Visit note: spares store of a packaging plant

They keep machine spares on open racks and lose floor space and time. They want a tall powered storage cabinet that brings its shelves to one worker at a single opening. We expect to sell 60 a year at a middle price. It must look tidy, because it faces the main aisle: no rows of screws on the front.

What it must hold and do:
- 24 storage levels, 150 kg on each.
- Boxes 300 mm deep and 100 mm high, bars up to 1.7 m long, and on any level the option of goods 220 mm tall.
- They won't load it evenly. It must run with one half of the store 590 kg heavier than the other.
- Any level at the opening within 45 s; 200 calls a day for 15 years.
- A surface at the opening to rest a box on, 750 to 950 mm above the floor.
- After a power cut, they must be able to bring a shelf round by hand.

Where it goes:
- Dry, heated hall. Free space 2.9 m wide, 1.45 m deep and 5.8 m high, everything included.
- Everything comes in through a goods door 2.0 m wide and 2.2 m high.
- Concrete floor, anchors allowed, 8 t at most with the goods.
- Supply 380 V, 50 Hz, three phases with neutral and earth. Their lead ends in a 16 A five-pin IEC 60309 connector. Normal running must stay within 2.4 kW.

Safety: nobody may reach shelves that are travelling at speed. Their safety officer will ask for EN 15095.

Our side: a steel fabricator's shop with machining, sheet work, welding, tube cutting and coating. Outside suppliers do castings, mouldings, gears, heat treatment, springs, printed parts and electronics, and there is the usual trade in drives, chains and controls.

---

**What the brief adds up to**

Twenty-four levels of 150 kg make 3,600 kg of goods. At 220 mm each they need 5.3 m of clear height before any floors or gaps, so one stack can't fit under 5.8 m. I need two columns.

If a call moves six levels on average, and a level is half a turn of the main shaft, 200 calls make 600 turns a day. Over 15 years of 250 days that is 2.25 million turns. Rotating parts must therefore stay below their endurance limit.

**Carousel or lift**

A lift with two tray stacks and a shaft between them needs three tray depths, 3 × 370 = 1,110 mm. That could just fit the depth, and uneven loading wouldn't trouble it. But it needs a second powered axis to pull trays, and must put one tray away before it fetches the next.

I choose a carousel: 24 carriers hang between two endless chains, with one powered axis. The price is that imbalance loads the drive.

**Chain, sprockets and pitch**

Carriers are 1,900 × 370 × 305 mm and follow each other at eight pitches of 28A chain, 355.6 mm. A 16-tooth sprocket moves one carrier per half turn, at a pitch radius of 113.9 mm. With 24 teeth the radius would be 170.3 mm: 113 mm more depth and half as much torque again.

A carrier weighs about 44 kg empty. Twelve full ones pull 12 × 194 × 9.81 / 2 = 11.4 kN on each chain, about 12 kN with the chain itself, against a breaking load of 170 kN.

**Hanging the carriers level**

Every eighth chain pin is extended to a stud. Two 250 mm arms from neighbouring studs meet at each carrier hub, 176 mm outside the chain. They push the studs sideways with 0.49 of the load on that end. With the goods in one half of a carrier that is 0.49 × 1,320 = 650 N at the end of a run, and I allow 770 N for running in. Guide wheels in upright channels take it, and ramps and horns lead them in.

A stabiliser wheel at each end follows an oval track and keeps the carrier level. The left and right arms point opposite ways, so that one always has leverage in the turns.

The carrier is a 1.5 mm pan with a rib below. Its middle shelf leaves mouths of 140 mm, and unscrews to give 255 mm.

**Top and bottom shafts**

At the top, carriers sweep across the sprocket axis, so a through shaft is impossible. Each upper sprocket runs on two 6310 bearings on a stub axle, with the chain over the middle of the pair. Both full runs load it with about 24 kN. At its flange, 91 mm away, the 60 mm axle sees 24,000 × 91 / 21,200 = 103 MPa, which doesn't reverse because the axle stands still.

At the bottom a cross shaft fits between the columns and keeps both chains in phase. Each spindle has one bearing, on a take-up plate that moves 40 mm down and 10 mm up. A second bearing inboard would relieve the shaft but add another mount to align, so the 70 × 12.5 mm tube takes the bending. In a 60 × 12.5 mm tube I estimate a stress range of 57 MPa at rated load and 81 MPa with 1 kN of pretension a strand. The ground butt welds allow about 83 MPa. That margin would be too thin, as a break would cut one chain off from the brake. At 70 mm the range is 81 × 18,750 / 27,920 = 54 MPa. In the lower turn the carriers' top corners pass 45.7 mm from the shaft's axis, which leaves 45.7 − 35 = 10.7 mm. Play at the stabiliser wheels takes about 2 mm of that.

**Drive**

- Needed: 590 × 9.81 × 0.1139 = 660 N m at the lower shaft, or 236 N m at the gearmotor through 15 and 42 teeth.
- Given: 670 N m rated, 820 N m peak, from a 2.2 kW helical-bevel unit with a spring brake.
- Speed: 30 rpm gives 127 mm/s at the chain. Half the 8,534 mm circuit takes 34 s.
- Power: 660 N m at 1.12 rad/s is 740 W.

The load reverses, so a sprung idler would be pushed aside. Instead the motor bed stands on four M16 jack bolts, which tighten the duplex chain and follow the take-up.

By hand, a crank on the motor needs 660 / (48 × 2.8) = 4.9 N m, or 33 N on its 150 mm throw, plus friction. One carrier takes 67 turns.

**Frame that passes the goods door**

A welded cage would be 2.52 × 1.08 m in section and can't pass the door. I weld two side frames, each 1.08 m wide and 5.2 m long, and bolt beams between them on site. The uprights are 120 × 120 × 4 mm tube. A quarter of 6.8 t on 1,840 mm² is 9 MPa.

**Door and safe reach**

The door rises 340 mm by hand and bares one carrier. It weighs about 18 kg, and two 8.9 kg weights inside its posts balance it. It runs in acetal guides.

The light curtain is only 103 mm from the carriers, too near to guard alone. So the carousel travels only with the door shut and the curtain clear. With the door open it creeps at 30 mm/s to level a shelf, while the green button is held.

**Skin without screw rows**

Panels are 1.2 mm steel in rows of 520 mm. On the front and sides most hook behind the one below and hide its screws. Key panels are screwed at all four corners, and the guards below them hang the other way up, so the drive opens from the floor. The front service cover is on magnets and has a switch.

**Making sixty a year**

That volume pays for no press tools or moulds. Sheet and plate are laser-cut and bent, tubes sawn and drilled, and shafts, bushes and sprockets turned and milled. Chain guides are welded in a jig against a gauge bar; the straight stabiliser tracks are screwed on through wide holes and set from them. Chains, bearings, gearmotor, track rollers and controls are bought.

**Wiring**

The inlet and a lockable isolator sit on the right side, 1,700 mm up. The control box is behind the lower front cover. Cables rise in a duct at the left front and cross inside the console. The carriers have no wiring. The door ropes are 3 mm, over pulleys of about 80 mm.

**Assembly and service**

Raise and anchor the side frames, then bolt in the base, counter and top beams. Fit sprockets, take-ups, cross shaft and drive, then chains, arms and carriers, the rear run first. Its eleven empty carriers weigh about 480 kg, less than the rated imbalance. The header and middle beams follow the carriers, so that the front stays open for them. Door, console and skin come last. Each rear panel comes off by itself.

**Check against the brief**

- 24 levels of 150 kg: met for the chains, which pull 12 kN against 170 kN. Not shown for the carriers: the bending of pan and shelf has to be worked out, and their sag tested.
- Goods: met. 355 mm of depth, 112 mm of height on the upper shelf, 1,874 mm of length there (two partitions divide the space below it), and 255 mm of height with the shelf out.
- 590 kg imbalance: met, at 35% of rated torque.
- 45 s: met, about 36 s with the final creep.
- 15 years: to be tested. The cross shaft is worked out for 1 kN of pretension a strand, so the take-ups may only remove slack. The overhung chain pins reach an estimated 240 MPa entering a turn; before release that has to be checked with the chain maker against the fatigue limit of the hardened pin at its shoulder.
- Resting surface: met, 855 mm high. It is 268 mm deep with the door open, so a 300 mm box overhangs a little, and it must come off before the carousel travels if it blocks the curtain.
- Shelf by hand: the force is low by calculation; cranking with the brake released by hand is to be tested. The release lever springs back when let go, as the heavier side could otherwise spin the crank.
- Space: missed for fitting and repairs, met by the standing machine. 2.61 m wide with the inlet, which leaves 0.29 m for their connector, 1.31 m deep from counter to rear ribs, 5.20 m high. Fitting the rear carriers and the rear and side panels needs more room around it, and only 0.14 m is left behind. To be agreed with the customer: can they clear the floor there for fitting and repairs? If not, a way to do both from the front has to be worked out; the model doesn't have one.
- Goods door: met. The largest piece, a side frame, is 1.08 × 0.26 m in section, against 2.0 × 2.2 m.
- 8 t: met. I budget 2.75 t empty, 6.35 t full. Adding up the pieces gives nearer 3.2 t, still only 6.8 t; to be weighed.
- Supply and 2.4 kW: met, with a five-pin 16 A inlet for 380 V, and about 1.2 kW with losses and controls.
- Tidy front: met, except six screws on top of the console and those of the work lights under it.
- Reach and EN 15095: interlocks provided; to be assessed.
- Middle price: not costed; bought parts and shop hours have to be added up before release.

Two limits go into the manual. Goods must be spread, since filling only one half makes 1,800 kg of imbalance. And the inverter's torque limit is set at 350 N m at the gearmotor, well below the 820 N m peak, so that a jam doesn't overload the shaft and bed. The rated imbalance takes 236 N m of it; the rest is for friction and starting. The manual can't enforce the first, so the control must stop the drive and close the brake when the torque shows more than 590 kg. It must do the same when the carriers outrun the set speed, since 1,800 kg would need 236 × 1,800 / 590 = 720 N m, more than the limit can hold. Neither stop is in the model yet; both are to be programmed, then tried with uneven loads.

The customer's answer about the floor holds up the release, and so do the chain pin check, the carriers' bending, the two stops and the costing.

design.py (build123d, millimetres) builds the pieces and their assembly, and ends with product, the parts list, where each made piece names the folder of its shop programs. Its other words: bodies: what moves as one, the first standing still; joins: how the copies of a body hold; stops: copies that meet at the end of a range; cables: drawn only; order: each copy with the way it comes from, and how far; show: about six seconds of the product at work; carries: the load of its use; yearly: how many are made in a year; spec: the ratings, loads, sizes and flows of such a product; drives: what moves each axis; tools: tool points with their payload. Part 1 of 4:

FILE: design.py
"""Vertical carousel store: 24 shelf carriers on two endless chains, in a cabinet with one lifting door."""

from collections import defaultdict, namedtuple
from math import asin, atan2, cos, degrees, dist, hypot, pi, radians, sin, sqrt, tan

from build123d import *


# ---------------------------------------------------------------- sizes: cabinet
WIDTH, DEPTH, HEIGHT = 2580, 1140, 5200
POST, POST_PROUD, POST_T = 85, 10, 2
POST_FLANGE = 40  # lies under the panels
ROWS, SEAM_X, GAP = 10, 430, 2
ROW = HEIGHT / ROWS
PANEL_T, PANEL_DEPTH, SIDE_FLANGE = 1.2, 18, 17
LONG_R, WIDE_R, POST_R = 2.5, 3.2, 4  # inside radii of bends over 1 m, over 2 m, and of the posts
TOP_FLANGE, HOOK, HOOK_IN = 12, 10, 50  # a panel hooks behind the top flange of the one below
EAR_IN, EAR_W, EAR_H, EAR_SCREW = 25, 34, 24, 14  # its screw ears hide behind the one above
SCREW_D, SCREW_HOLE, LOOSE_HOLE = 4, 4.5, 5.5  # M4 for the skin and most devices
SERVICE_ROWS, EDGE_UP, MAGNET_D = 3, 60, 32  # the side panels over the drive and the take-ups unscrew from the floor up
PANEL_SPACER, LINTEL_FOOT, LINTEL_SCREW, CLINCH_HOLE = (10, 2.5), 32, (100, 22), 5.4
REAR_RIB, REAR_STEP, REAR_EDGE = (40, 14), 48, 4  # the rear panels' long edges are folded outward
CAP_FRONT, CAP_SIDE = 72, 130  # top flanges of the highest row
ROOF_SCREW_X, ROOF_SCREW_Y, SIDE_SCREW_Y, ROOF_RIB = 250, 502, 300, 25
FACE_X, FACE_Y = WIDTH / 2 - POST_PROUD, DEPTH / 2 - POST_PROUD
SEAT_Y = FACE_Y - PANEL_DEPTH
FRONT_W, SIDE_W = WIDTH - 2 * (POST + GAP), DEPTH - 2 * (POST + GAP)
CENTRE_W, OUTER_W, PANEL_H = 2 * SEAM_X - GAP, (FRONT_W - GAP) / 2 - SEAM_X, ROW - GAP
OUTER_X = (FRONT_W - OUTER_W) / 2
EAR_X = FRONT_W / 2 - EAR_IN
MULLION_EAR = EAR_IN + GAP / 2

OPENING_W, COUNTER_Z, CONSOLE_Z = 1932, 855, 1330
COUNTER_OUT, COUNTER_EDGE, COUNTER_H, COUNTER_T = 148, 62, 155, 2
CONSOLE_OUT, CONSOLE_BAND, CONSOLE_H, CONSOLE_T = 115, 75, 410, 1.5
CONSOLE_LEAN = atan2(CONSOLE_OUT, CONSOLE_H - CONSOLE_BAND)
APRON_TOP, CONSOLE_TOP = COUNTER_Z - COUNTER_H - GAP, CONSOLE_Z + CONSOLE_H
JAMB_W, JAMB_H, JAMB_T = (FRONT_W - OPENING_W) / 2, CONSOLE_Z - COUNTER_Z - 2 * GAP, 1.5
CONTROLS_UP = 172  # along the sloping face
SCREEN_X, SCREEN, DISPLAY = 44, (342, 224), (308, 184)
SCREEN_CUTOUT, SCREEN_SCREWS = (306, 200), (326, 180)
LAMP_X, LAMP_PITCH, LAMP_D, BUTTON_X, BUTTON_D = 265, 82, 29, 953, 60
DEVICE_HOLE = 22.5  # IEC 60947-5-1
DOOR_RECESS = 100
DOOR_TRAVEL = 340  # bares one whole carrier, and leaves 49 between the handle and the console
DOOR_W, DOOR_H, DOOR_D = 1970, 482, 15  # edges run behind jambs and console
BUMPER_D, BUMPER, TOP_BUMPER, BUMPER_STUD = 12, 6, 15, 10  # the upper pair stops the weights too
RIVET_HOLE, RIVET_HEAD, RIVET_L = 7, 1, 11  # M5 rivet nuts for the bumpers and the rope eyes
DOOR_Y, DOOR_Z = DOOR_RECESS - FACE_Y, COUNTER_Z + BUMPER + RIVET_HEAD
DOOR_BACK_W, DOOR_BACK_T, STIFFENER_L = DOOR_W - 2 * PANEL_T, 0.8, 1860
HANDLE_Z, HANDLE_SPAN, HANDLE_OUT, HANDLE_D, HANDLE_R, ROSE_D, ROSE_T = 931, 224, 47, 20, 30, 45, 6

# ---------------------------------------------------------------- sizes: chains and carriers
Chain = namedtuple("Chain", "pitch roller inside plate height tooth tip seat")
LOAD = Chain(44.45, 25.4, 25.22, 5.6, 41, 23.5, 10, 12.9)  # ISO 606 28A-1
DRIVE = Chain(25.4, 15.88, 15.75, 3.2, 23, 14.4, 6, 8.1)  # ISO 606 16A-2
CHAIN_ROWS, FLANK = 29.29, 25
TOOTH_CHAMFER = (5.6, 22)  # on each side of a load sprocket's teeth, wide and deep: ANSI B29.1, an eighth and a half of the pitch
CARRIERS, PITCHES = 24, 8
LOAD_TEETH, WHEEL_TEETH, PINION_TEETH, DRIVE_LINKS = 2 * PITCHES, 42, 15, 74
CARRIER_PITCH = PITCHES * LOAD.pitch
SPANS = CARRIERS // 2 - 1
LOAD_R = LOAD.pitch / 2 / sin(pi / LOAD_TEETH)
LOOP_Y, LOWER_Z = 50, 912
UPPER_Z = LOWER_Z + SPANS * CARRIER_PITCH
CARRIER_L, CARRIER_D, CARRIER_H, PIVOT_DOWN, PAYLOAD = 1900, 370, 305, 45, 150
PAN_T, SHELF_T, END_T, RIB_T, SAFE_EDGE = 1.5, 1.2, 5, 2, 12
PAN_L = CARRIER_L - 2 * END_T
RIB_W, RIB_H, RIB_Y, PAN_LIP, PAN_RETURN = 80, 25, -125, 25, 40
FLOOR_Z = PIVOT_DOWN - CARRIER_H + RIB_H
SHELF_UP, SHELF_LIP, DIVIDER_X, DIVIDER_D, DIVIDER_FLANGE = 165, 25, 315, 340, 20
SHELF_SCREWS = [(y, FLOOR_Z + SHELF_UP - 15) for y in (-130, 130)]
HUB_FLANGE, HUB_BOLTS, HUB_D, HUB_COLLAR, HUB_L = (120, 2 * (PIVOT_DOWN - END_T), 12), (86, 36), 25, 35, 110
HUB_SHIM, SADDLE = (110, 60, 5), (100, 26)
ARM_L, ARM_T, ARM_ENDS = 250, 8, (20, 25)
PIN_D, PIN_THREAD, BUSH_WALL, BUSH_COLLAR, BUSH_NOSE, PLAY = 17, 18, 2.5, 1, 0.8, 0.2
PRESS, RUNNING = 0.06, 0.06
BUSH_L = 2 * (ARM_T + PLAY) + BUSH_COLLAR + BUSH_NOSE
PIN_JOURNAL, PIVOT_JOURNAL = ARM_T + PLAY + BUSH_NOSE, ARM_T + 2 * PLAY
GUIDE_WHEEL, PIN_COLLAR = (47, 17.5), 8
STAB_OFFSET, STAB_T, STAB_WHEEL, BOSS_D, BOSS_SPIGOT, BOSS_FLAT = 92, 12, (32, 14), 40, 34, 18.5
STAB_L, STAB_STUD, CROSS_HOLE = STAB_OFFSET * sqrt(2), (11, 25), 8.1
# planes along the width, from the carrier's end outward
END_X = CARRIER_L / 2
HUB_X = END_X + HUB_SHIM[2]
NUT_X = 981
INNER_ARM_X = NUT_X + 2 * PLAY
OUTER_ARM_X = INNER_ARM_X + ARM_T + PLAY + BUSH_COLLAR
WHEEL_X = NUT_X + BUSH_L + 2 * PLAY
CHAIN_X = WHEEL_X + GUIDE_WHEEL[1] + PIN_COLLAR + 2 * LOAD.plate + LOAD.inside / 2
CROSS_BOLT_X, GUIDE_X, STAB_X, PLATE_X, DRIVE_X = 1040, 1090, 1096, 1128, 1226

# ---------------------------------------------------------------- sizes: frame and drive
UPRIGHT, BEAM, RAIL, MAST, MULLION, WALL, PLATE_T = 120, 80, (100, 50), 50, (80, 20), 4, 12
FRAME_X, FRAME_TOP = PLATE_X + PLATE_T, HEIGHT - 2 * PANEL_T
UPRIGHT_X, UPRIGHT_Y = FRAME_X + UPRIGHT / 2, SEAT_Y - POST_T - UPRIGHT / 2
FOOT_L, ANCHOR_AT = 200, (25, -100)
RAIL_L, RAIL_X = 2 * UPRIGHT_Y - UPRIGHT, FRAME_X + RAIL[1] / 2
BASE_RAIL, TAKE_UP_RAILS, GUIDE_RAILS, HEAD_RAILS = 80, (740, 1160), (1980, 2740, 3500, 4220), (4690, 4955)
BRACE_RUN = 300
BEAM_Y = SEAT_Y - MULLION[1] - BEAM / 2
BASE_Z, COUNTER_BEAM_Z, HEADER_Z, MIDDLE_Z, TOP_Z = 128, COUNTER_Z - COUNTER_T - BEAM / 2, 2000, 3578.8, FRAME_TOP - BEAM / 2
BASE_TOP, BEAM_FRONT = BASE_Z + BEAM / 2, -BEAM_Y - BEAM / 2
END_PLATE, END_PLATE_T, BEAM_BOLT_Y, BEAM_BOLTS = (100, 190), 20, 509, (65, 125)
DIAGONAL, DIAGONAL_X, DIAGONAL_APART = (40, 5), (560, 1000), 60
MULLION_START = (40, 1560)
GUIDE_INSIDE, GUIDE_DEPTH, GUIDE_T, GUIDE_CLEAR = 48, 85, 4, 115
GUIDE_L = (UPPER_Z - LOWER_Z) / 2 - GUIDE_CLEAR
MAST_LAP = 25  # on the lower head rail
MAST_Z = (1090, HEAD_RAILS[0] - RAIL[0] / 2 + MAST_LAP)
RAMP_START, RAMP_LEAD, RAMP_SEAT, RAMP_BOLTS, HORN_LAP = 45, 15, (135, 205), 100, 200  # along the chain, from a sprocket's axis
TRACK, TRACK_T, CURVE_W, CURVE_T, FINGER_L, FINGER_T = (42, 27), 4, 20, 15, 55, 4
GROOVE = TRACK[0] - 2 * TRACK_T
TAKE_UP, SLACKEN, TAKE_UP_BOLT, TONGUE_W, LUG_Z, LUG_T = 40, 10, 40, 150, 1030, 20  # it goes 40 down to tighten and 10 up to close a chain
CLAMP_BAR = (110, 30)
CURVE_Z = LOWER_Z + CARRIER_PITCH / 2 - STAB_OFFSET
LOWER_TRACK, UPPER_TRACK = (CURVE_Z + SLACKEN, GUIDE_RAILS[1]), (GUIDE_RAILS[1], CURVE_Z + (SPANS - 1) * CARRIER_PITCH)
TRACK_RAILS, TRACK_SCREW, TRACK_HOLE, TRACK_TONGUE = (TAKE_UP_RAILS[1], *GUIDE_RAILS), 25, 11, (20, 20)
TRACK_SCREWS = [z + TRACK_SCREW for z in TRACK_RAILS] + [LOWER_TRACK[1] - TRACK_SCREW]
CURVE_PLATE = (680, 448)
LIGHT_WALL, WELD_ROOM = 3, 2
SLEEVE, BED_SLEEVE, SLEEVE_HOLE, THREAD_BOSS, BOSS_HOLE = (20, 3.5), (25, 4), 20.2, (16, 14), 16.2
SHAFT_D, COLLAR_D, CROSS_SHAFT, COUPLING_PCD, COUPLING_BOLTS = 50, 60, (70, 12.5), 105, 7
SPROCKET_HUB_D, SPROCKET_BORE, SPROCKET_X = 140, 60, (1010, 1090)
COUPLING_HUB, PILOT_L, SPINDLE_COLLAR, SPINDLE_FLOAT = (76, 20), 4, (68, 20), 8
NECK_L, NECK_BEVEL, NECK_LAND, SPIGOT_L, FLANGE_BORE, PILOT_DEPTH = 48, 60, 1, 8, 20, PILOT_L + 1
SPROCKET_L = SPROCKET_X[1] - SPROCKET_X[0]
BEARING, BEARING_X = (50, 110, 27), 1022  # 6310
AXLE_X, AXLE_FLANGE, AXLE_PCD, AXLE_BOLTS = 1014, (130, 13), 100, 6
UNIT, UNIT_BOLTS, UNIT_FOOT, INSERT_X, INSERT_L, INSERT_RACE, INSERT_SCREW = 143, 111, 18, 1143, 51.6, 19, 42.6  # UCF210
KEY, KEY_DEPTH, HUB_KEYWAY = (14, 9, 70), 5.5, 3.8  # DIN 6885
LOAD_KEY, LOAD_KEY_DEPTH, LOAD_KEYWAY = (18, 11, 70), 7, 4.4  # DIN 6885
MOTOR_SHAFT, MOTOR_KEY, MOTOR_KEY_DEPTH = (40, 80), (12, 8, 70), 5
SPINDLE_X, DRIVE_END, IDLE_END = SPROCKET_X[0] - PILOT_L, 1268, 1200
MOTOR_X, MOTOR_Y, SHAFT_HEIGHT, GEARBOX_W, GEARBOX_FEET, SHOULDER_X = 1075, 268, 140, 180, (140, 170), 1170
BED_LIFT, BED_T, THIN_NUT = 65, 15, 8  # on its four jack bolts the bed goes down with the take-up, and 9 further for wear
BED_Z = BASE_TOP + BED_LIFT
MOTOR_Z, MOTOR_DROP = BED_Z + BED_T + SHAFT_HEIGHT, 30
BED_X, BED_RAILS = (940, 1116), (975, 1085)
DOOR_POST, DOOR_POST_L, DOOR_POST_X, BRACKET_T = 60, 985, 1032, 6
ROPE_Y, BUMPER_X = DOOR_Y + DOOR_D / 2, DOOR_W / 2 - 11
DOOR_GUIDE, DOOR_PLAY, GUIDE_SCREWS = (32, 25, 790), 0.5, (40, 270, 500, 730)
DOOR_GROOVE = DOOR_W / 2 + DOOR_PLAY - (DOOR_POST_X - DOOR_POST / 2 - DOOR_GUIDE[0])
BRACKET_LEG, BRACKET_SCREW = 39, 25
PULLEY_R, PULLEY_Z, PULLEY_L, ROPE_D = 40, 1890, 40, 3
PULLEY_GROOVE, PULLEY_BORE = DOOR_POST / 2 - PLAY, 12.2
WEIGHT, WEIGHT_Z = (50, 575), 1220
REVEAL_W, REVEAL_H, REVEAL_SCREW, CURTAIN_SCREWS = 194, 498, 186, 400
CURTAIN_SLOT = (14, 6)  # the beams pass in front of the handle
BOX, BOX_Y, BOX_T, BOX_END_T, BOX_LIP, BOX_FOOT = (760, 165, 230), -515, 1.5, 4, 18, (840, 70, 5)
BOX_Z = BASE_TOP + BOX_FOOT[2]
CHASSIS, CHASSIS_GAP, DIN_RAIL_X, DIN_RAIL_L = (BOX[0] - 2 * BOX_END_T, 190, 4), 5, -122, 486
CHASSIS_Y = BOX_Y + BOX[1] - BOX_T - CHASSIS_GAP - CHASSIS[2]
GLANDS = ((45, 200), (90, 200), (135, 200), (75, 24), (135, 24))
FILTER_X, INVERTER_X, BOARD_X, RESISTOR_X = 150, 236, 332, 200
BOARD, BOARD_HOLES, BOARD_SPACER = (60, 80, 1.6), (50, 70), 10
BOARD_TERMINALS = {"supply": (-10, 32), "release": (10, 32), "coil": (0, -32)}
EARTH_AT, LID_EARTH_AT, EARTH_APART, DEVICE_EAR = (-345, -72), (-345, -45), 80, 4
MODULES = {  # on the rail: middle, width, height, depth
    "Terminal strip": (-325, 70, 60, 50), "Safety relay": (-277, 23, 100, 115), "PLC": (-209, 110, 100, 82),
    "Power supply": (-132, 40, 90, 100), "Fuse holder": (-101, 18, 80, 70), "Mains terminals": (-63, 54, 60, 50),
    "Circuit breaker": (-7, 54, 84, 75), "Contactor": (45, 45, 78, 90)}
CONTACTOR_PITCH = 47
DUCT, DUCT_X, DUCT_Z = (60, 17), -1088, (100, 850)
INLET_AT, INLET_HOLE, INLET_SCREWS = (-100, 1700), 56, 60  # y and z on the right side
INLET_SHROUD, INLET_PINS = (56.1, 50, 37), (30.5, 5, 7)  # IEC 60309-2, 16 A, 3P+N+E
ISOLATOR_AT, ISOLATOR, ISOLATOR_SCREWS, FRAME_EARTH_Z = (-280, 1700), (60, 60, 65), 76, 1800
CRANK_AT, CRANK, CRANK_D, CRANK_R, CLIP_X = (500, -500, 191), (290, 150, 110), 16, 32, (580, 720)
LIGHT_X, LIGHT, LIGHT_Y = 550, (640, 34, 16), 52
HOME_PIN, HOME_REACH, HOME_SCREWS, HOME_T = 3, 37, (40, 20), 4
HOME_X, HOME_Y = NUT_X - HOME_T / 2, LOOP_Y - LOAD_R + HOME_REACH + 2
HOME_BRACKET_Y = HOME_Y + 22

# across flats, head height, nut height
HEX = {8: (13, 5.3, 6.8), 10: (16, 6.4, 8.4), 12: (18, 7.5, 10.8), 14: (21, 8.8, 12.8), 16: (24, 10, 14.8)}
SIDES = (1, -1)
X, Y, Z = Vector(1, 0, 0), Vector(0, 1, 0), Vector(0, 0, 1)
UP = (Align.CENTER, Align.CENTER, Align.MIN)


# ---------------------------------------------------------------- paths of the chains
def pitch_radius(chain, teeth):
    return chain.pitch / 2 / sin(pi / teeth)


def ring(diameter, count, start=0.0):
    return [(diameter / 2 * cos(a), diameter / 2 * sin(a)) for a in (radians(start + 360 * k / count) for k in range(count))]


def grid(across, along, x=0.0, y=0.0):
    return [(x + i * across / 2, y + j * along / 2) for i in SIDES for j in SIDES]


def apex(a, b):
    """Where the two load arms from the chain pins a and b meet."""
    span = dist(a, b)
    rise = sqrt(ARM_L**2 - span**2 / 4) / span
    return (a[0] + b[0]) / 2 - (b[1] - a[1]) * rise, (a[1] + b[1]) / 2 + (b[0] - a[0]) * rise


def pin_in_turn(s):
    """A chain pin, s carrier pitches after it has run onto the upper sprocket."""
    angle = pi * min(max(s, 0), 1)
    return -LOAD_R * cos(angle), LOAD_R * sin(angle) + CARRIER_PITCH * min(s, 0, 1 - s)


def track_point(s, outward):
    """The path of a carrier's pivot through the turn (s from -1 to 1), moved outward."""
    before, here, after = (Vector(apex(pin_in_turn(s + d), pin_in_turn(s + d + 1))) for d in (-0.001, 0, 0.001))
    heading = (after - before).normalized() if abs(s) < 1 else -s * Y
    return here + Z.cross(heading) * outward


def chain_path(chain, wheels):
    """Arcs and straights round two wheels (centre, teeth), as (pitches, point at a fraction)."""
    def rim(wheel, heading):
        return Vector(wheel[0]) + Vector(sin(heading), -cos(heading)) * pitch_radius(chain, wheel[1])

    pairs = [wheels, wheels[::-1]]
    headings = [atan2(b[0][1] - a[0][1], b[0][0] - a[0][0]) + asin((pitch_radius(chain, a[1]) - pitch_radius(chain, b[1])) / dist(a[0], b[0]))
                for a, b in pairs]
    path = []
    for (a, b), come, go in zip(pairs, headings[::-1], headings):
        wrap = (go - come) % (2 * pi)
        start, run = rim(a, go), rim(b, go) - rim(a, go)
        path.append((wrap / (2 * pi) * a[1], lambda f, a=a, come=come, wrap=wrap: rim(a, come + wrap * f)))
        path.append((run.length / chain.pitch, lambda f, start=start, run=run: start + run * f))
    return path


def rollers(chain, wheels):
    path = chain_path(chain, wheels)
    total = sum(pitches for pitches, _ in path)
    points, passed = [], 0
    for pitches, point in path:
        while len(points) < round(total) and (s := len(points) * total / round(total)) <= passed + pitches:
            points.append(point((s - passed) / pitches))
        passed += pitches
    return points


DRIVE_WHEELS = [((MOTOR_Y, MOTOR_Z), PINION_TEETH), ((LOOP_Y, LOWER_Z), WHEEL_TEETH)]
PINS = [(LOOP_Y - LOAD_R, LOWER_Z + k * CARRIER_PITCH) for k in range(SPANS + 1)] + [(LOOP_Y + LOAD_R, UPPER_Z - k * CARRIER_PITCH) for k in range(SPANS + 1)]
PIVOTS = [apex(a, b) for a, b in zip(PINS, PINS[1:] + PINS[:1])]


def track_ys(side):
    return [PIVOTS[k][0] + side * STAB_OFFSET for k in (0, SPANS + 1)]


def tooth_phase(centre):
    """The angle at which a roller of the drive chain sits in the sprocket at centre."""
    seat = min((p - Vector(centre) for p in rollers(DRIVE, DRIVE_WHEELS)), key=lambda p: p.length)
    return degrees(atan2(seat.Y, seat.X))


# ---------------------------------------------------------------- features
def at(origin, z=Z, x=None):
    return Plane(origin=origin, z_dir=z, x_dir=x).location


def block(xs, ys, zs, mode=Mode.ADD):
    with Locations((sum(xs) / 2, sum(ys) / 2, sum(zs) / 2)):
        Box(abs(xs[1] - xs[0]), abs(ys[1] - ys[0]), abs(zs[1] - zs[0]), mode=mode)


def disc(diameter, z0, z1, points=((0, 0),), mode=Mode.ADD):
    with Locations(*[(x, y, z0) for x, y in points]):
        Cylinder(diameter / 2, z1 - z0, align=UP, mode=mode)


def bore(diameter, z0, z1, points=((0, 0),)):
    disc(diameter, z0, z1, points, Mode.SUBTRACT)


def drill(points, along, diameter, depth, mode=Mode.SUBTRACT):
    with Locations(*[at(p, along) for p in points]):
        Cylinder(diameter / 2, depth, align=UP, mode=mode)


def outline(points, plane=Plane.XY, radii=()):
    """A polygon on plane; radii lists (corner, radius)."""
    area = sum(a[0] * b[1] - a[1] * b[0] for a, b in zip(points, points[1:] + points[:1]))
    with BuildSketch(plane) as sketch:
        Polygon(*(points if area > 0 else points[::-1]), align=None)
        for corner, radius in radii:
            fillet(sketch.vertices().sort_by_distance((*corner, 0))[0], radius)
    return sketch.sketch


def beside_line(points, t):
    """The line t to the left of the one through points."""
    normals = [Z.cross(Vector(b) - Vector(a)).normalized() for a, b in zip(points, points[1:])]
    moved = [Vector(p) + (m + n) * (t / (1 + m.dot(n))) for p, m, n in zip(points, normals[:1] + normals, normals + normals[-1:])]
    return [(p.X, p.Y) for p in moved]


def fold(plane, span, points, t, inside=None):
    """Sheet t thick to the left of the line through points, drawn on plane and extruded over span.
    The inside radius is t unless given, for all bends or for each."""
    other, radii = beside_line(points, t), []
    for k, radius in enumerate(inside if isinstance(inside, tuple) else [inside or t] * (len(points) - 2), 1):
        left = (Vector(points[k]) - Vector(points[k - 1])).cross(Vector(points[k + 1]) - Vector(points[k])).Z > 0
        radii += [(points[k], radius + t * left), (other[k], radius + t * (not left))]
    extrude(outline(points + other[::-1], plane.offset(min(span)), radii), abs(span[1] - span[0]), dir=plane.z_dir)


def about(middle, width):
    return middle - width / 2, middle + width / 2


def turned(start, steps, inside=0.0, lead=0.5):
    """A round piece along z from start; steps lists (diameter, the z where it ends). Both ends get a lead-in chamfer."""
    points, z = [(inside / 2, start)], start
    for diameter, end in steps:
        points += [(diameter / 2, z), (diameter / 2, end)]
        z = end
    body = revolve(outline(points + [(inside / 2, z)], Plane.XZ), Axis.Z)
    if lead:
        levels = body.edges().filter_by(GeomType.CIRCLE).group_by(Axis.Z)
        chamfer(levels[0] + levels[-1], lead)


def hollow_section(w, h, wall, span, plane=Plane.XY):
    """EN 10210 tube, outside corner radius 1.5 walls."""
    with BuildSketch(plane.offset(span[0])) as section:
        RectangleRounded(w, h, 1.5 * wall)
        RectangleRounded(w - 2 * wall, h - 2 * wall, wall / 2, mode=Mode.SUBTRACT)
    extrude(section.sketch, span[1] - span[0])


def slab(w, h, z0, z1, radius, centre=(0, 0), mode=Mode.ADD):
    with BuildSketch(Plane.XY.offset(z0)) as face:
        with Locations(centre):
            RectangleRounded(w, h, radius)
    extrude(face.sketch, z1 - z0, mode=mode)


def slots(plane, points, length, width, depth, angle=0):
    with BuildSketch(plane) as face:
        with Locations(*points):
            SlotOverall(length, width, rotation=angle)
    extrude(face.sketch, depth, mode=Mode.SUBTRACT)


def hexagon(flats, z0, z1, mode=Mode.ADD):
    with BuildSketch(Plane.XY.offset(z0)) as face:
        RegularPolygon(flats / 2, 6, major_radius=False)
    extrude(face.sketch, z1 - z0, mode=mode)


def lever(length, r0, r1, t):
    """A plate along x with round ends of radius r0 and r1."""
    u = (r0 - r1) / length
    v = sqrt(1 - u * u)
    a, b, c, d = (r0 * u, -r0 * v), (length + r1 * u, -r1 * v), (length + r1 * u, r1 * v), (r0 * u, r0 * v)
    with BuildSketch() as face:
        with BuildLine():
            Line(a, b)
            ThreePointArc(b, (length + r1, 0), c)
            Line(c, d)
            ThreePointArc(d, (-r0, 0), a)
        make_face()
    extrude(face.sketch, t, dir=Z)


def tooth_gap(chain, teeth):
    """The gap on +x: flank end, seat start, root, seat end, flank end."""
    r, a = pitch_radius(chain, teeth), radians(FLANK)
    seat = r - chain.seat * sin(a), chain.seat * cos(a)
    end = seat[0] + chain.roller * cos(a), seat[1] + chain.roller * sin(a)
    return end, seat, (r - chain.seat, 0), (seat[0], -seat[1]), (end[0], -end[1])


def toothed(chain, teeth, middle, phase=0.0):
    with BuildSketch() as gap:
        with BuildLine():
            a, b, root, c, d = tooth_gap(chain, teeth)
            ThreePointArc(b, root, c)
            Polyline(c, d, a, b)
        make_face()
    with BuildSketch(Plane.XY.offset(middle - chain.tooth / 2)) as face:
        Circle(round(pitch_radius(chain, teeth) + chain.tip))
        with PolarLocations(0, teeth, phase):
            add(gap.sketch, mode=Mode.SUBTRACT)
    extrude(face.sketch, chain.tooth)


# ---------------------------------------------------------------- pieces: skin
# A panel's face lies on y = 0 and looks toward -y; it stands on z = 0.
def ears(xs, height, t, radius):
    for x in xs:
        fold(Plane.YZ, about(x, EAR_W), [(PANEL_DEPTH - t, height + EAR_H), (PANEL_DEPTH - t, height), (TOP_FLANGE, height)], t, radius)
    drill([(x, PANEL_DEPTH, height + EAR_SCREW) for x in xs], -Y, LOOSE_HOLE, t)


def panel(width, height, t=PANEL_T, hook_in=HOOK_IN, hooked=True, eared=True, cap=TOP_FLANGE, cap_holes=()):
    radius, relief, behind = t, 2.5 * t, TOP_FLANGE + 0.4
    low = behind - radius - 0.5 if hooked else TOP_FLANGE
    with BuildPart() as part:
        fold(Plane.YZ, about(0, width - 2 * relief), [(cap, height), (0, height), (0, 0), (low, 0)], t, radius)
        fold(Plane.XY, (relief, height - relief), [(-width / 2, SIDE_FLANGE), (-width / 2, 0), (width / 2, 0), (width / 2, SIDE_FLANGE)], t, radius)
        if hooked:
            fold(Plane.YZ, about(0, width - 2 * hook_in), [(low, 0), (behind, 0), (behind, -HOOK)], t, radius)
        if eared:
            ears(about(0, width - 2 * EAR_IN), height, t, radius)
        if cap_holes:
            bore(LOOSE_HOLE, height - t, height + t, cap_holes)
    return part.part


def roof_screws(middles=(0,)):
    return [x for middle in middles for x in about(middle, 2 * ROOF_SCREW_X)]


def top_panel(width):
    return panel(width, PANEL_H, eared=False, cap=CAP_FRONT, cap_holes=[(x, FACE_Y - ROOF_SCREW_Y) for x in roof_screws()])


COLUMNS = (-OUTER_X, 0, OUTER_X)
LINTEL_TOP = 4 * ROW
LINTEL_H, APRON_H = LINTEL_TOP - CONSOLE_TOP - GAP, APRON_TOP - ROW - GAP


def make_centre_panel():
    return panel(CENTRE_W, PANEL_H)


def make_outer_panel():
    return panel(OUTER_W, PANEL_H)


def make_centre_top_panel():
    return top_panel(CENTRE_W)


def make_outer_top_panel():
    return top_panel(OUTER_W)


def key_panel(width):
    """Screwed at all four corners: the panels above and below both hook into it."""
    with BuildPart() as part:
        add(panel(width, PANEL_H, hooked=False))
        split(bisect_by=Plane.XY.offset(PANEL_H / 2))
        mirror(about=Plane.XY.offset(PANEL_H / 2))
    return part.part


def make_centre_key_panel():
    return key_panel(CENTRE_W)


def make_outer_key_panel():
    return key_panel(OUTER_W)


def lintel_screws(width, middle=0):
    return [(x, -LINTEL_SCREW[1]) for x in about(middle, width - 2 * LINTEL_SCREW[0])]


def lintel_panel(width):
    """Fitted hook upward; its foot is screwed to the top of the console"""
    return panel(width, LINTEL_H + GAP - PANEL_T, eared=False, cap=-LINTEL_FOOT, cap_holes=lintel_screws(width))


LINTEL_SCREWS = [p for x in COLUMNS for p in lintel_screws(OUTER_W if x else CENTRE_W, x)]


def make_centre_lintel_panel():
    return lintel_panel(CENTRE_W)


def make_outer_lintel_panel():
    return lintel_panel(OUTER_W)


def make_centre_apron_panel():
    return panel(CENTRE_W, APRON_H, hooked=False)


def make_outer_apron_panel():
    return panel(OUTER_W, APRON_H, hooked=False)


def make_centre_service_panel():
    return panel(CENTRE_W + 2 * GAP, PANEL_H, hooked=False, eared=False)


def make_outer_service_panel():
    return panel(OUTER_W, PANEL_H, hooked=False, eared=False)


def make_side_panel():
    return panel(SIDE_W, PANEL_H)


SERVICE_SCREWS = [(x, 0, PANEL_H - EDGE_UP) for x in about(0, SIDE_W - 2 * EAR_IN)]


def make_side_service_panel():
    """Fitted hook upward; two screws by the floor hold it"""
    with BuildPart() as part:
        add(panel(SIDE_W, PANEL_H, eared=False))
        drill(SERVICE_SCREWS, Y, SCREW_HOLE, PANEL_T)
    return part.part


def make_panel_spacer():
    return sleeve(PANEL_DEPTH - PANEL_T, PANEL_SPACER)


def make_side_key_panel():
    return key_panel(SIDE_W)


def make_switch_panel():  # on the right side, with the main switch, the mains inlet and an earth stud
    switch, inlet = [(y, z - SERVICE_ROWS * ROW - GAP) for y, z in (ISOLATOR_AT, INLET_AT)]
    with BuildPart() as part:
        add(key_panel(SIDE_W))
        with BuildSketch(Plane.XZ):
            with Locations(switch):
                RectangleRounded(ISOLATOR[0] + 1, ISOLATOR[1] + 1, 3)
            with Locations(inlet):
                Circle(INLET_HOLE / 2)
            with Locations(*grid(ISOLATOR_SCREWS, ISOLATOR_SCREWS, *switch), *grid(INLET_SCREWS, INLET_SCREWS, *inlet)):
                Circle(3.2 / 2)
            with Locations((inlet[0] + EARTH_APART, inlet[1])):
                Circle(SCREW_HOLE / 2)
        extrude(amount=-PANEL_T, mode=Mode.SUBTRACT)
    return part.part


def make_side_top_panel():
    return panel(SIDE_W, PANEL_H, eared=False, cap=CAP_SIDE, cap_holes=[(s * SIDE_SCREW_Y, FACE_X - RAIL_X) for s in SIDES])


REAR_SCREWS = [(x, PANEL_DEPTH - PANEL_T, z) for x, z in grid(2 * EAR_X, PANEL_H - 2 * EDGE_UP, 0, PANEL_H / 2)]


def rear_panel(top=False):
    """Smooth toward the carriers and ribbed outside. Each comes off by itself"""
    (rib, lip), t = REAR_RIB, PANEL_T
    relief, seat, face, edge = WIDE_R + 1.5 * t, PANEL_DEPTH - t, FRONT_W / 2 - REAR_STEP, FRONT_W / 2 - REAR_EDGE
    upper = [(CAP_FRONT, PANEL_H), (0, PANEL_H)] if top else [(-rib, PANEL_H - lip), (-rib, PANEL_H - t), (0, PANEL_H - t)]
    with BuildPart() as part:
        fold(Plane.YZ, about(0, 2 * (face - relief)), [*upper, (0, t), (-rib, t), (-rib, lip)], t, WIDE_R)
        fold(Plane.XY, about(PANEL_H / 2, PANEL_H - 2 * (relief + t)), [(-edge, seat), (-face, seat), (-face, 0), (face, 0), (face, seat), (edge, seat)], t, WIDE_R)
        drill(REAR_SCREWS, Y, LOOSE_HOLE, t)
        if top:
            bore(LOOSE_HOLE, PANEL_H - t, PANEL_H, [(x, FACE_Y - ROOF_SCREW_Y) for x in roof_screws(COLUMNS)])
    return part.part


def make_rear_panel():
    return rear_panel()


def make_rear_bottom_panel():  # with air slots
    with BuildPart() as part:
        add(rear_panel())
        slots(Plane.XZ, [(20 * k - 700, 200) for k in range(-10, 11)], 120, 6, -PANEL_T, 90)
    return part.part


def make_rear_top_panel():
    return rear_panel(top=True)


def roof(holes=()):
    half, ribbed = (OUTER_X - 1) / 2, RAIL_L - 10
    with BuildPart() as part:
        fold(Plane.XZ, about(0, ribbed), [(half, -ROOF_RIB), (half, PANEL_T), (-half, PANEL_T), (-half, -ROOF_RIB)], PANEL_T)
        block(about(0, 2 * half - 50), about(0, 2 * SEAT_Y - 8), (0, PANEL_T))
        bore(LOOSE_HOLE, 0, PANEL_T, [*grid(2 * ROOF_SCREW_X, 2 * ROOF_SCREW_Y), *holes])
    return part.part


def make_roof_centre_panel():
    return roof()


def make_roof_end_panel():
    return roof([(RAIL_X - OUTER_X, s * SIDE_SCREW_Y) for s in SIDES])


ROW_SCREWS = [k * ROW + EAR_SCREW for k in range(1, ROWS)]
UNDER_SCREWS = [k * ROW + GAP - EAR_SCREW for k in range(1, ROWS)]
EDGE_SCREWS = [z for k in range(ROWS) for z in about(k * ROW + GAP + PANEL_H / 2, PANEL_H - 2 * EDGE_UP)]
MAGNET_LEVELS = (EDGE_SCREWS[0], ROW - PANEL_T - MAGNET_D / 2)  # the service cover's top flange rests on the upper magnets
OPENING_SCREWS = [z + EAR_SCREW for z in (APRON_TOP, COUNTER_Z, CONSOLE_Z - GAP, CONSOLE_TOP)]
FRONT_SCREWS = [*EDGE_SCREWS[:2], *OPENING_SCREWS, UNDER_SCREWS[3], *ROW_SCREWS[4:]]
SIDE_SCREWS = [EDGE_SCREWS[0], *UNDER_SCREWS[:SERVICE_ROWS], *ROW_SCREWS[SERVICE_ROWS:]]
POST_OUT = WIDTH / 2 - UPRIGHT_X


def post(z0, z1):
    """Drawn about the axis of its upright. Two lengths make one corner."""
    seat, edge, line = UPRIGHT / 2 + POST_T, POST_OUT - POST, EAR_X - UPRIGHT_X
    half = [(seat, edge - POST_FLANGE), (seat, edge), (POST_OUT, edge)]
    heights = [z - z0 for z in sorted({*EDGE_SCREWS, *FRONT_SCREWS, *SIDE_SCREWS}) if z0 < z < z1]
    with BuildPart() as part:
        fold(Plane.XY, (0, z1 - z0), half + [(POST_OUT, POST_OUT)] + [p[::-1] for p in half[::-1]], POST_T, POST_R)
        drill([(seat, line, z) for z in heights], -X, LOOSE_HOLE, POST_T)
        drill([(line, seat, z) for z in heights], -Y, LOOSE_HOLE, POST_T)
    return part.part


def make_lower_post():
    return post(0, HEIGHT / 2)


def make_upper_post():
    return post(HEIGHT / 2, FRAME_TOP)


def make_post_cap():
    with BuildPart() as part:
        slab(POST, POST, 0, POST_T, POST_R + POST_T, (POST_OUT - POST / 2, POST_OUT - POST / 2))
    return part.part


def make_jamb():
    return panel(JAMB_W, JAMB_H, JAMB_T, 2 * HOOK_IN)


REVEAL_Z = COUNTER_Z + 1 + REVEAL_H / 2
JAMB_SCREW_UP = OPENING_SCREWS[2] - REVEAL_Z


def make_reveal():
    """Lines the side of the opening and carries the light curtain behind a slot."""
    with BuildPart() as part:
        fold(Plane.XY, about(0, REVEAL_H), [(0, DOOR_RECESS - PANEL_DEPTH - 6), (0, 0), (REVEAL_W, 0)], POST_T)
        slots(Plane.YZ, [(CURTAIN_SLOT[0], 0)], REVEAL_H - 14, CURTAIN_SLOT[1], POST_T, 90)
        drill([(REVEAL_SCREW, 0, z) for z in about(0, CURTAIN_SCREWS)], Y, SCREW_HOLE, POST_T)
        drill([(18, 0, z) for z in about(0, CURTAIN_SCREWS)], Y, SCREW_HOLE, POST_T)
        drill([(EAR_IN, 0, s * JAMB_SCREW_UP) for s in SIDES], Y, SCREW_HOLE, POST_T)
    return part.part


CONSOLE_LINE = [(TOP_FLANGE, CONSOLE_H), (-CONSOLE_OUT, CONSOLE_H), (-CONSOLE_OUT, CONSOLE_H - CONSOLE_BAND), (0, 0), (TOP_FLANGE, 0)]
CONSOLE_RADII, COUNTER_RADII = (4, 20, 4), (WIDE_R,) * 3
CONSOLE_FACE = Plane((0, -CONTROLS_UP * sin(CONSOLE_LEAN), CONTROLS_UP * cos(CONSOLE_LEAN)), X, (0, -cos(CONSOLE_LEAN), -sin(CONSOLE_LEAN)))
CONSOLE_EARS = [s * x for s in SIDES for x in (EAR_X, SEAM_X + MULLION_EAR, SEAM_X - MULLION_EAR)]
CONTROLS = {"Start button": (-BUTTON_X, 0), "Stop button": (BUTTON_X, 0), "Red lamp": (LAMP_X, LAMP_PITCH), "Yellow lamp": (LAMP_X, 0),
            "Green lamp": (LAMP_X, -LAMP_PITCH)}
COUNTER_LINE = [(TOP_FLANGE, 0), (-COUNTER_OUT, 0), (-COUNTER_OUT, -COUNTER_EDGE), (0, -COUNTER_H), (TOP_FLANGE, -COUNTER_H)]


def make_console():
    with BuildPart() as part:
        fold(Plane.YZ, about(0, FRONT_W), CONSOLE_LINE, CONSOLE_T, CONSOLE_RADII)
        ears(CONSOLE_EARS, CONSOLE_H, CONSOLE_T, WIDE_R)
        bore(CLINCH_HOLE, CONSOLE_H - CONSOLE_T, CONSOLE_H, LINTEL_SCREWS)
        # the soffit, with windows for the work lights
        block(about(0, OPENING_W - 2 * GAP), (TOP_FLANGE, DOOR_RECESS - 6), (0, CONSOLE_T))
        for s in SIDES:
            slots(Plane.XY, [(s * LIGHT_X, LIGHT_Y)], LIGHT[0] - 50, 22, CONSOLE_T)
            bore(SCREW_HOLE, 0, CONSOLE_T, [(x, LIGHT_Y) for x in about(s * LIGHT_X, LIGHT[0] - 20)])
        with BuildSketch(CONSOLE_FACE):
            with Locations((SCREEN_X, 0)):
                RectangleRounded(*SCREEN_CUTOUT, 3)
            with Locations(*grid(*SCREEN_SCREWS, SCREEN_X)):
                Circle(4.5 / 2)
            with Locations(*CONTROLS.values()):
                Circle(DEVICE_HOLE / 2)
        extrude(amount=-CONSOLE_T, mode=Mode.SUBTRACT)
    return part.part


def end_cap(line, t, radii):
    inner = beside_line(line, t)
    points = [(SIDE_FLANGE, inner[0][1]), *inner[1:-1], (SIDE_FLANGE, inner[-1][1])]
    with BuildPart() as part:
        extrude(outline(points, radii=[(p, radius + 0.5) for p, radius in zip(points[1:-1], radii)]), t)
    return part.part


def make_console_cap():
    return end_cap(CONSOLE_LINE, CONSOLE_T, CONSOLE_RADII)


def make_counter():
    back = FACE_Y - BEAM_Y + BEAM / 2 + COUNTER_T
    with BuildPart() as part:
        fold(Plane.YZ, about(0, FRONT_W), COUNTER_LINE[:3], COUNTER_T, WIDE_R)
        # the sill runs under the door and hooks over the counter beam
        fold(Plane.YZ, about(0, 2 * DOOR_POST_X + DOOR_POST), [(back, -30), (back, 0), (TOP_FLANGE, 0)], COUNTER_T, WIDE_R)
        bore(9, -COUNTER_T, 0, [(s * DOOR_POST_X, FACE_Y + BRACKET_Y - BRACKET_SCREW) for s in SIDES])
        ears(about(0, 2 * EAR_X), 0, COUNTER_T, WIDE_R)
    return part.part


def make_counter_soffit():
    """Closes the counter from below; the corner weld along the nose is ground flush."""
    nose, wall = map(Vector, COUNTER_LINE[2:4])
    slope = (wall - nose).normalized()
    start = nose + slope * COUNTER_T * slope.X
    with BuildPart() as part:
        fold(Plane.YZ, about(0, FRONT_W), [(start.X, start.Y), *COUNTER_LINE[3:]], COUNTER_T, WIDE_R)
    return part.part


def make_counter_rib():
    return end_cap(COUNTER_LINE, COUNTER_T, COUNTER_RADII)


# ---------------------------------------------------------------- pieces: door
ROPE_X = DOOR_POST_X - 2 * PULLEY_R
GUIDE_FACE_X = DOOR_POST_X - DOOR_POST / 2
GUIDE_Z = COUNTER_Z + 70
GROOVE_END, GROOVE_CORNER, GUIDE_SINK, GUIDE_HEAD = DOOR_Z + DOOR_H + RIVET_HEAD + TOP_BUMPER + DOOR_TRAVEL - GUIDE_Z, 3.2, 10, 8.96  # ISO 10642 M4
HEADER_UNDER = HEADER_Z - BEAM / 2
# On each door post a switch faces the edge of the shut door; behind the door two beams look for goods that stand out of a carrier
DOOR_SWITCH_Z, BEAM_SENSOR_Z, BEAM_BEHIND = 880, (1360, 905), 20
SENSOR, SENSOR_SCREWS, SENSOR_SEAT = (36, 13, 12), 24, 8


def make_door_leaf():
    relief = LONG_R + 1.5 * PANEL_T
    with BuildPart() as part:
        fold(Plane.YZ, about(0, DOOR_W - 2 * relief), [(DOOR_D, DOOR_H), (0, DOOR_H), (0, 0), (DOOR_D, 0)], PANEL_T, LONG_R)
        fold(Plane.XY, (relief, DOOR_H - relief), [(-DOOR_W / 2, DOOR_D), (-DOOR_W / 2, 0), (DOOR_W / 2, 0), (DOOR_W / 2, DOOR_D)], PANEL_T, LONG_R)
        for s in SIDES:  # tabs for the rope eyes
            block(about(s * ROPE_X, 24), (DOOR_D, DOOR_D + 3), (DOOR_H - PANEL_T, DOOR_H))
        bore(RIVET_HOLE, DOOR_H - PANEL_T, DOOR_H, [(s * ROPE_X, DOOR_D / 2) for s in SIDES])
        bore(RIVET_HOLE, 0, DOOR_H, [(s * BUMPER_X, DOOR_D / 2) for s in SIDES])
        drill([(x, 0, HANDLE_Z - DOOR_Z) for x in about(0, HANDLE_SPAN)], Y, 9, PANEL_T)
    return part.part


def make_door_stiffener():
    depth = DOOR_D - PANEL_T - DOOR_BACK_T
    with BuildPart() as part:
        fold(Plane.YZ, about(0, STIFFENER_L), [(depth, 30), (0, 30), (0, -30), (depth, -30)], PANEL_T, LONG_R)
        drill([(x, 0, 0) for x in about(0, HANDLE_SPAN)], Y, 9, PANEL_T)
    return part.part


def make_door_back():
    """Closes the leaf to a box, and leaves no ledge toward the carriers.
    Seam-welded round the four corners, it props the flanges under the bumpers and the rope eyes"""
    with BuildPart() as part:
        block(about(0, DOOR_BACK_W), (PANEL_T, DOOR_H - PANEL_T), (0, DOOR_BACK_T))
        bore(18, 0, DOOR_BACK_T, [(x, HANDLE_Z - DOOR_Z) for x in about(0, HANDLE_SPAN)])
    return part.part


def make_handle():
    left, right = about(0, HANDLE_SPAN)
    with BuildPart() as part:
        with BuildLine(Plane.XZ) as path:
            FilletPolyline((left, 0), (left, HANDLE_OUT), (right, HANDLE_OUT), (right, 0), radius=HANDLE_R)
        with BuildSketch():
            with Locations((left, 0)):
                Circle(HANDLE_D / 2)
        sweep(path=path.line)
        bore(8, 0, 16, [(left, 0), (right, 0)])
    return part.part


def make_handle_rose():
    with BuildPart() as part:
        turned(0, [(ROSE_D, ROSE_T)], 9)
    return part.part


def make_door_guide():  # the groove's closed end stops the door
    depth, width, length = DOOR_GUIDE
    floor = depth - DOOR_GROOVE
    with BuildPart() as part:
        block((0, length), about(0, width), (0, depth))
        slab(2 * GROOVE_END, DOOR_D + 2 * DOOR_PLAY, floor, depth, GROOVE_CORNER, mode=Mode.SUBTRACT)
        with Locations(*[(x, 0, floor) for x in GUIDE_SCREWS]):
            CounterSinkHole(SCREW_HOLE / 2, GUIDE_SINK / 2, counter_sink_angle=90)
    return part.part


def make_door_post():  # the counterweight runs inside it
    sensors = [(0, DOOR_SWITCH_Z)] + [(s * BEAM_BEHIND, z) for s in SIDES for z in BEAM_SENSOR_Z]
    with BuildPart() as part:
        hollow_section(DOOR_POST, DOOR_POST, WALL, (0, DOOR_POST_L))
        drill([(-DOOR_POST / 2, 0, GUIDE_Z - COUNTER_Z + z) for z in GUIDE_SCREWS], X, SCREW_D, WALL)
        drill([(-DOOR_POST / 2, y, v - COUNTER_Z) for y, z in sensors for v in about(z, SENSOR_SCREWS)], X, 3, WALL)
    return part.part


def make_post_foot():
    with BuildPart() as part:
        fold(Plane.YZ, about(0, 44), [(-BRACKET_LEG, 0), (0, 0), (0, 70)], WALL)
        bore(9, 0, WALL, [(0, -BRACKET_SCREW)])
    return part.part


def make_pulley_bracket():
    with BuildPart() as part:
        fold(Plane.YZ, about(0, 120), [(0, -190), (0, 0), (-BRACKET_LEG, 0)], BRACKET_T, 8)
        bore(9, -BRACKET_T, 0, [(s * PULLEY_R, -BRACKET_SCREW) for s in SIDES])
        drill([(s * PULLEY_R, 0, PULLEY_Z - HEADER_UNDER) for s in SIDES], -Y, 10, BRACKET_T)
    return part.part


def make_pulley():
    rim, groove = 2 * PULLEY_R + 8, about(PULLEY_GROOVE, ROPE_D + 1)
    with BuildPart() as part:
        turned(0, [(24, PULLEY_GROOVE - 8), (rim, groove[0]), (2 * PULLEY_R - ROPE_D, groove[1]), (rim, PULLEY_L - 2 * PLAY)], PULLEY_BORE)
    return part.part


def make_counterweight():
    with BuildPart() as part:
        disc(WEIGHT[0], 0, WEIGHT[1])
        bore(5, WEIGHT[1] - 16, WEIGHT[1])
    return part.part


# ---------------------------------------------------------------- pieces: frame
FRONT_BEAMS = {"Front base beam": BASE_Z, "Counter beam": COUNTER_BEAM_Z, "Header beam": HEADER_Z, "Middle beam": MIDDLE_Z, "Front top beam": TOP_Z}
REAR_BEAMS = {"Rear base beam": BASE_Z, "Rear top beam": TOP_Z}


def beam_bolts(z):
    """Heights of a beam's bolts: above the base beams, below the others."""
    return [z + (d if z == BASE_Z else -d) for d in BEAM_BOLTS]


def upright_bolts(sy):
    return [v for z in (REAR_BEAMS if sy > 0 else FRONT_BEAMS).values() for v in beam_bolts(z)]


def sleeve(length, tube=SLEEVE):
    """Welded into a hollow piece, so that a bolt can't crush it."""
    with BuildPart() as part:
        disc(tube[0], *about(0, length))
        bore(tube[0] - 2 * tube[1], *about(0, length))
    return part.part


def make_upright_sleeve():
    return sleeve(UPRIGHT)


def make_beam_sleeve():
    return sleeve(BEAM, BED_SLEEVE)


def make_rail_sleeve():
    return sleeve(RAIL[1])


def upright(sx, sy):
    half, line = UPRIGHT / 2, EAR_X - UPRIGHT_X
    face = EDGE_SCREWS if sy > 0 else FRONT_SCREWS
    with BuildPart() as part:
        hollow_section(UPRIGHT, UPRIGHT, WALL, (PLATE_T, FRAME_TOP))
        drill([(sx * half, sy * line, z) for z in SIDE_SCREWS], -sx * X, SCREW_D, WALL)
        drill([(sx * line, sy * half, z) for z in face], -sy * Y, SCREW_D, WALL)
        drill([(-half, sy * (BEAM_BOLT_Y - UPRIGHT_Y), v) for v in upright_bolts(sy)], X, SLEEVE_HOLE, UPRIGHT)
        if sy < 0:
            drill([(sx * (OPENING_W / 2 + REVEAL_SCREW - UPRIGHT_X), -half, z) for z in about(REVEAL_Z, CURTAIN_SCREWS)], Y, SCREW_D, WALL)
        if (sx, sy) == (1, -1):
            drill([(0, half, FRAME_EARTH_Z)], -Y, SCREW_D, WALL)
        if (sx, sy) == (1, 1):
            drill([(-half, track_ys(1)[1] - UPRIGHT_Y, z) for z in TRACK_SCREWS], X, 8, WALL)
    return part.part


def make_front_right_upright():
    return upright(1, -1)


def make_front_left_upright():
    return upright(-1, -1)


def make_rear_right_upright():
    return upright(1, 1)


def make_rear_left_upright():
    return upright(-1, 1)

def make_foot():
    with BuildPart() as part:
        slab(UPRIGHT, FOOT_L, *about(0, PLATE_T), 6, (0, (UPRIGHT - FOOT_L) / 2))
        bore(18, *about(0, PLATE_T), [ANCHOR_AT])  # for an M16 floor anchor, set from the open side
    return part.part


def rail(*holes):
    with BuildPart() as part:
        hollow_section(RAIL[1], RAIL[0], WALL, about(0, RAIL_L), Plane.XZ)
        for hole in holes:
            drill(*hole)
    return part.part


RAIL_VENT = ([(0, 0, -RAIL[0] / 2)], Z, 6.5, WALL)
# threads for the tracks, in both walls, so that a rail fits either side
TRACK_THREADS = [([(-s * RAIL[1] / 2, y, z) for y in track_ys(s) if y < RAIL_L / 2 for z in about(0, 2 * TRACK_SCREW)], s * X, 8, WALL) for s in SIDES]


def make_side_rail():
    return rail(RAIL_VENT)


def make_track_rail():
    return rail(*TRACK_THREADS)


def make_take_up_rail():
    return rail(([(-RAIL[1] / 2, y, 0) for y in about(LOOP_Y, 2 * TAKE_UP_BOLT)], X, SLEEVE_HOLE, RAIL[1]),
                ([(0, LOOP_Y, RAIL[0] / 2)], -Z, 17.5, RAIL[0]), *TRACK_THREADS)


def make_sensor_rail():
    return rail(([(RAIL[1] / 2, HOME_BRACKET_Y + HOME_SCREWS[0], z) for z in about(PINS[HOME_PIN][1] - GUIDE_RAILS[0], HOME_SCREWS[1])], -X, SCREW_D, WALL),
                *TRACK_THREADS)


def make_top_rail():
    return rail(([(0, s * SIDE_SCREW_Y, RAIL[0] / 2) for s in SIDES], -Z, SCREW_D, WALL))


BRACE, BRACE_L = 40, BRACE_RUN * sqrt(2)


def make_head_brace():
    with BuildPart() as part:
        hollow_section(BRACE, BRACE, WALL, about(0, BRACE_L + 2 * BRACE))
        for s in SIDES:
            split(bisect_by=Plane((0, 0, s * BRACE_L / 2), z_dir=(-1, 0, -s)))
        drill([(BRACE / 2, 0, 0)], -X, 6.5, WALL)  # weld vent
    return part.part


def make_mast():
    with BuildPart() as part:
        hollow_section(MAST, MAST, LIGHT_WALL, MAST_Z)
    return part.part


def bosses(way, *xs, y=0.0):
    """Pairs of M8 bosses in the face of a beam that looks toward way, as (point, way)."""
    return [(Vector(s * x, y) + way * BEAM / 2, way) for s in SIDES for x in xs]


BRACKET_Y = ROPE_Y - DOOR_POST / 2
BRACKET_ROW = BRACKET_Y - BRACKET_SCREW + BEAM_Y
BOX_SCREWS = grid(BOX_FOOT[0] - 36, 40)
CRANK_SWITCH_X = sum(CLIP_X) / 2
BEAM_BOSSES = {
    "Front base beam": bosses(-Y, SEAM_X) + [(Vector(x, y, BEAM / 2), Z) for x, y in BOX_SCREWS],
    "Counter beam": bosses(-Y, SEAM_X) + bosses(Z, DOOR_POST_X, y=BRACKET_ROW),
    "Header beam": bosses(-Y, SEAM_X, DIAGONAL_X[1]) + bosses(-Z, *about(DOOR_POST_X, 2 * PULLEY_R), y=BRACKET_ROW),
    "Middle beam": bosses(-Y, SEAM_X, DIAGONAL_X[0], DIAGONAL_X[0] + DIAGONAL_APART),
    "Front top beam": bosses(-Y, SEAM_X, DIAGONAL_X[1] + DIAGONAL_APART)}


def make_thread_boss():
    """Welded flush into a beam's wall."""
    with BuildPart() as part:
        disc(THREAD_BOSS[0], -THREAD_BOSS[1], 0)
        bore(8, -THREAD_BOSS[1], 0)
    return part.part


def beam(name, front=(), top=(), through=()):
    """Along x. front: x of duct screws; top: (x, y, thread); through: x of upright bolt holes."""
    with BuildPart() as part:
        hollow_section(BEAM, BEAM, WALL, about(0, 2 * (FRAME_X - END_PLATE_T)), Plane.YZ)
        for point, way in BEAM_BOSSES.get(name, ()):
            drill([point], -way, BOSS_HOLE, WALL)
        for x in front:
            drill([(x, -BEAM / 2, 0)], Y, SCREW_D, WALL)
        for x, y, d in top:
            drill([(x, y, BEAM / 2)], -Z, d, WALL)
        for x in through:
            drill([(x, 0, BEAM / 2)], -Z, BED_SLEEVE[0] + PLAY, BEAM)
    return part.part


def make_front_base_beam():
    crank = CRANK_AT[1] + BEAM_Y
    top = [(x, crank, SCREW_D) for x in CLIP_X] + [(x, crank, 3) for x in about(CRANK_SWITCH_X, SENSOR_SCREWS)]
    return beam("Front base beam", [DUCT_X], top, BED_RAILS)


def make_rear_base_beam():
    return beam("Rear base beam", through=BED_RAILS)


def make_counter_beam():
    return beam("Counter beam", [DUCT_X])


def make_header_beam():
    return beam("Header beam")


def make_middle_beam():
    return beam("Middle beam")


def make_front_top_beam():
    return beam("Front top beam", top=[(x, BEAM_Y - ROOF_SCREW_Y, SCREW_D) for x in roof_screws(COLUMNS)])


def make_rear_top_beam():
    return beam("Rear top beam", top=[(x, ROOF_SCREW_Y - BEAM_Y, SCREW_D) for x in roof_screws(COLUMNS)])


def make_beam_plate():
    with BuildPart() as part:
        slab(*END_PLATE, *about(0, END_PLATE_T), 6, (0, (END_PLATE[1] - BEAM) / 2))
        bore(12, *about(0, END_PLATE_T), [(BEAM_BOLT_Y - BEAM_Y, d) for d in BEAM_BOLTS])
        bore(30, *about(0, END_PLATE_T))  # weld vent
    return part.part


DIAGONAL_L = hypot(DIAGONAL_X[1] - DIAGONAL_X[0], MIDDLE_Z - HEADER_Z)


def make_diagonal():
    with BuildPart() as part:
        block((-20, DIAGONAL_L + 20), about(0, DIAGONAL[0]), (0, DIAGONAL[1]))
        bore(9, 0, DIAGONAL[1], [(0, 0), (DIAGONAL_L, 0)])
    return part.part


def mullion(span, beams, screws):
    """Its bolts go through the rear wall only, so that their heads lie inside."""
    front = -MULLION[1] / 2
    with BuildPart() as part:
        hollow_section(*MULLION, WALL, span)
        drill([(0, front, z) for z in beams], Y, 16.5, WALL)
        drill([(0, -front, z) for z in beams], -Y, 9, WALL)
        for x, z, d in screws:
            drill([(x, front, z)], Y, d, WALL)
    return part.part


COVER_SWITCH_Z, JUNCTION_Z, JUNCTION = 260, 1650, (50, 130, 40)


def make_lower_mullion():
    screws = [(s * MULLION_EAR, z, SCREW_D) for s in SIDES for z in (*MAGNET_LEVELS, OPENING_SCREWS[0])]
    return mullion((MULLION_START[0], COUNTER_Z - 5), (BASE_Z, COUNTER_BEAM_Z), screws + [(-MULLION_EAR, z, 3) for z in about(COVER_SWITCH_Z, SENSOR_SCREWS)])


def make_upper_mullion():
    screws = [(s * MULLION_EAR, z, SCREW_D) for s in SIDES for z in FRONT_SCREWS if z > CONSOLE_TOP]
    return mullion((MULLION_START[1], FRAME_TOP - 5), (HEADER_Z, MIDDLE_Z, TOP_Z), screws + [(0, z, SCREW_D) for z in about(JUNCTION_Z, JUNCTION[1] + 16)])


def make_chain_guide():
    """One side of a channel. The jig clamps two against a gauge bar while they are stitch-welded to the mast.
    The lower and the upper length are butt-welded, and dressed flush where the wheels run."""
    half = GUIDE_INSIDE / 2 + GUIDE_T
    with BuildPart() as part:
        fold(Plane.XY, about(0, GUIDE_L), [(-GUIDE_DEPTH, -half), (0, -half), (0, -GUIDE_T)], GUIDE_T)
    return part.part


# Horns and ramps lead the guide wheels from a sprocket into the chain guides. They are drawn about its axis, with the guides toward +y.
GUIDE_FACES = about(LOAD_R, GUIDE_INSIDE)
RAMP_HOLES = [(x, sum(RAMP_SEAT) / 2) for x in about(0, RAMP_BOLTS)]


def make_guide_horn():
    face, end = GUIDE_FACES[1], GUIDE_CLEAR + HORN_LAP
    points = [(face + RAMP_LEAD, RAMP_START), (face + 2 * RAMP_LEAD, RAMP_START), (face + 2 * RAMP_LEAD, end), (face + GUIDE_T, end),
              (face + GUIDE_T, GUIDE_CLEAR), (face, GUIDE_CLEAR)]
    with BuildPart() as part:
        extrude(outline(points, radii=[(p, 5) for p in points[:3]]), PLATE_T / 2, both=True)
    return part.part


def make_ramp_seat():
    with BuildPart() as part:
        block(about(0, 2 * (GUIDE_FACES[0] - GUIDE_T)), RAMP_SEAT, (0, PLATE_T))
        bore(12, 0, PLATE_T, RAMP_HOLES)
    return part.part
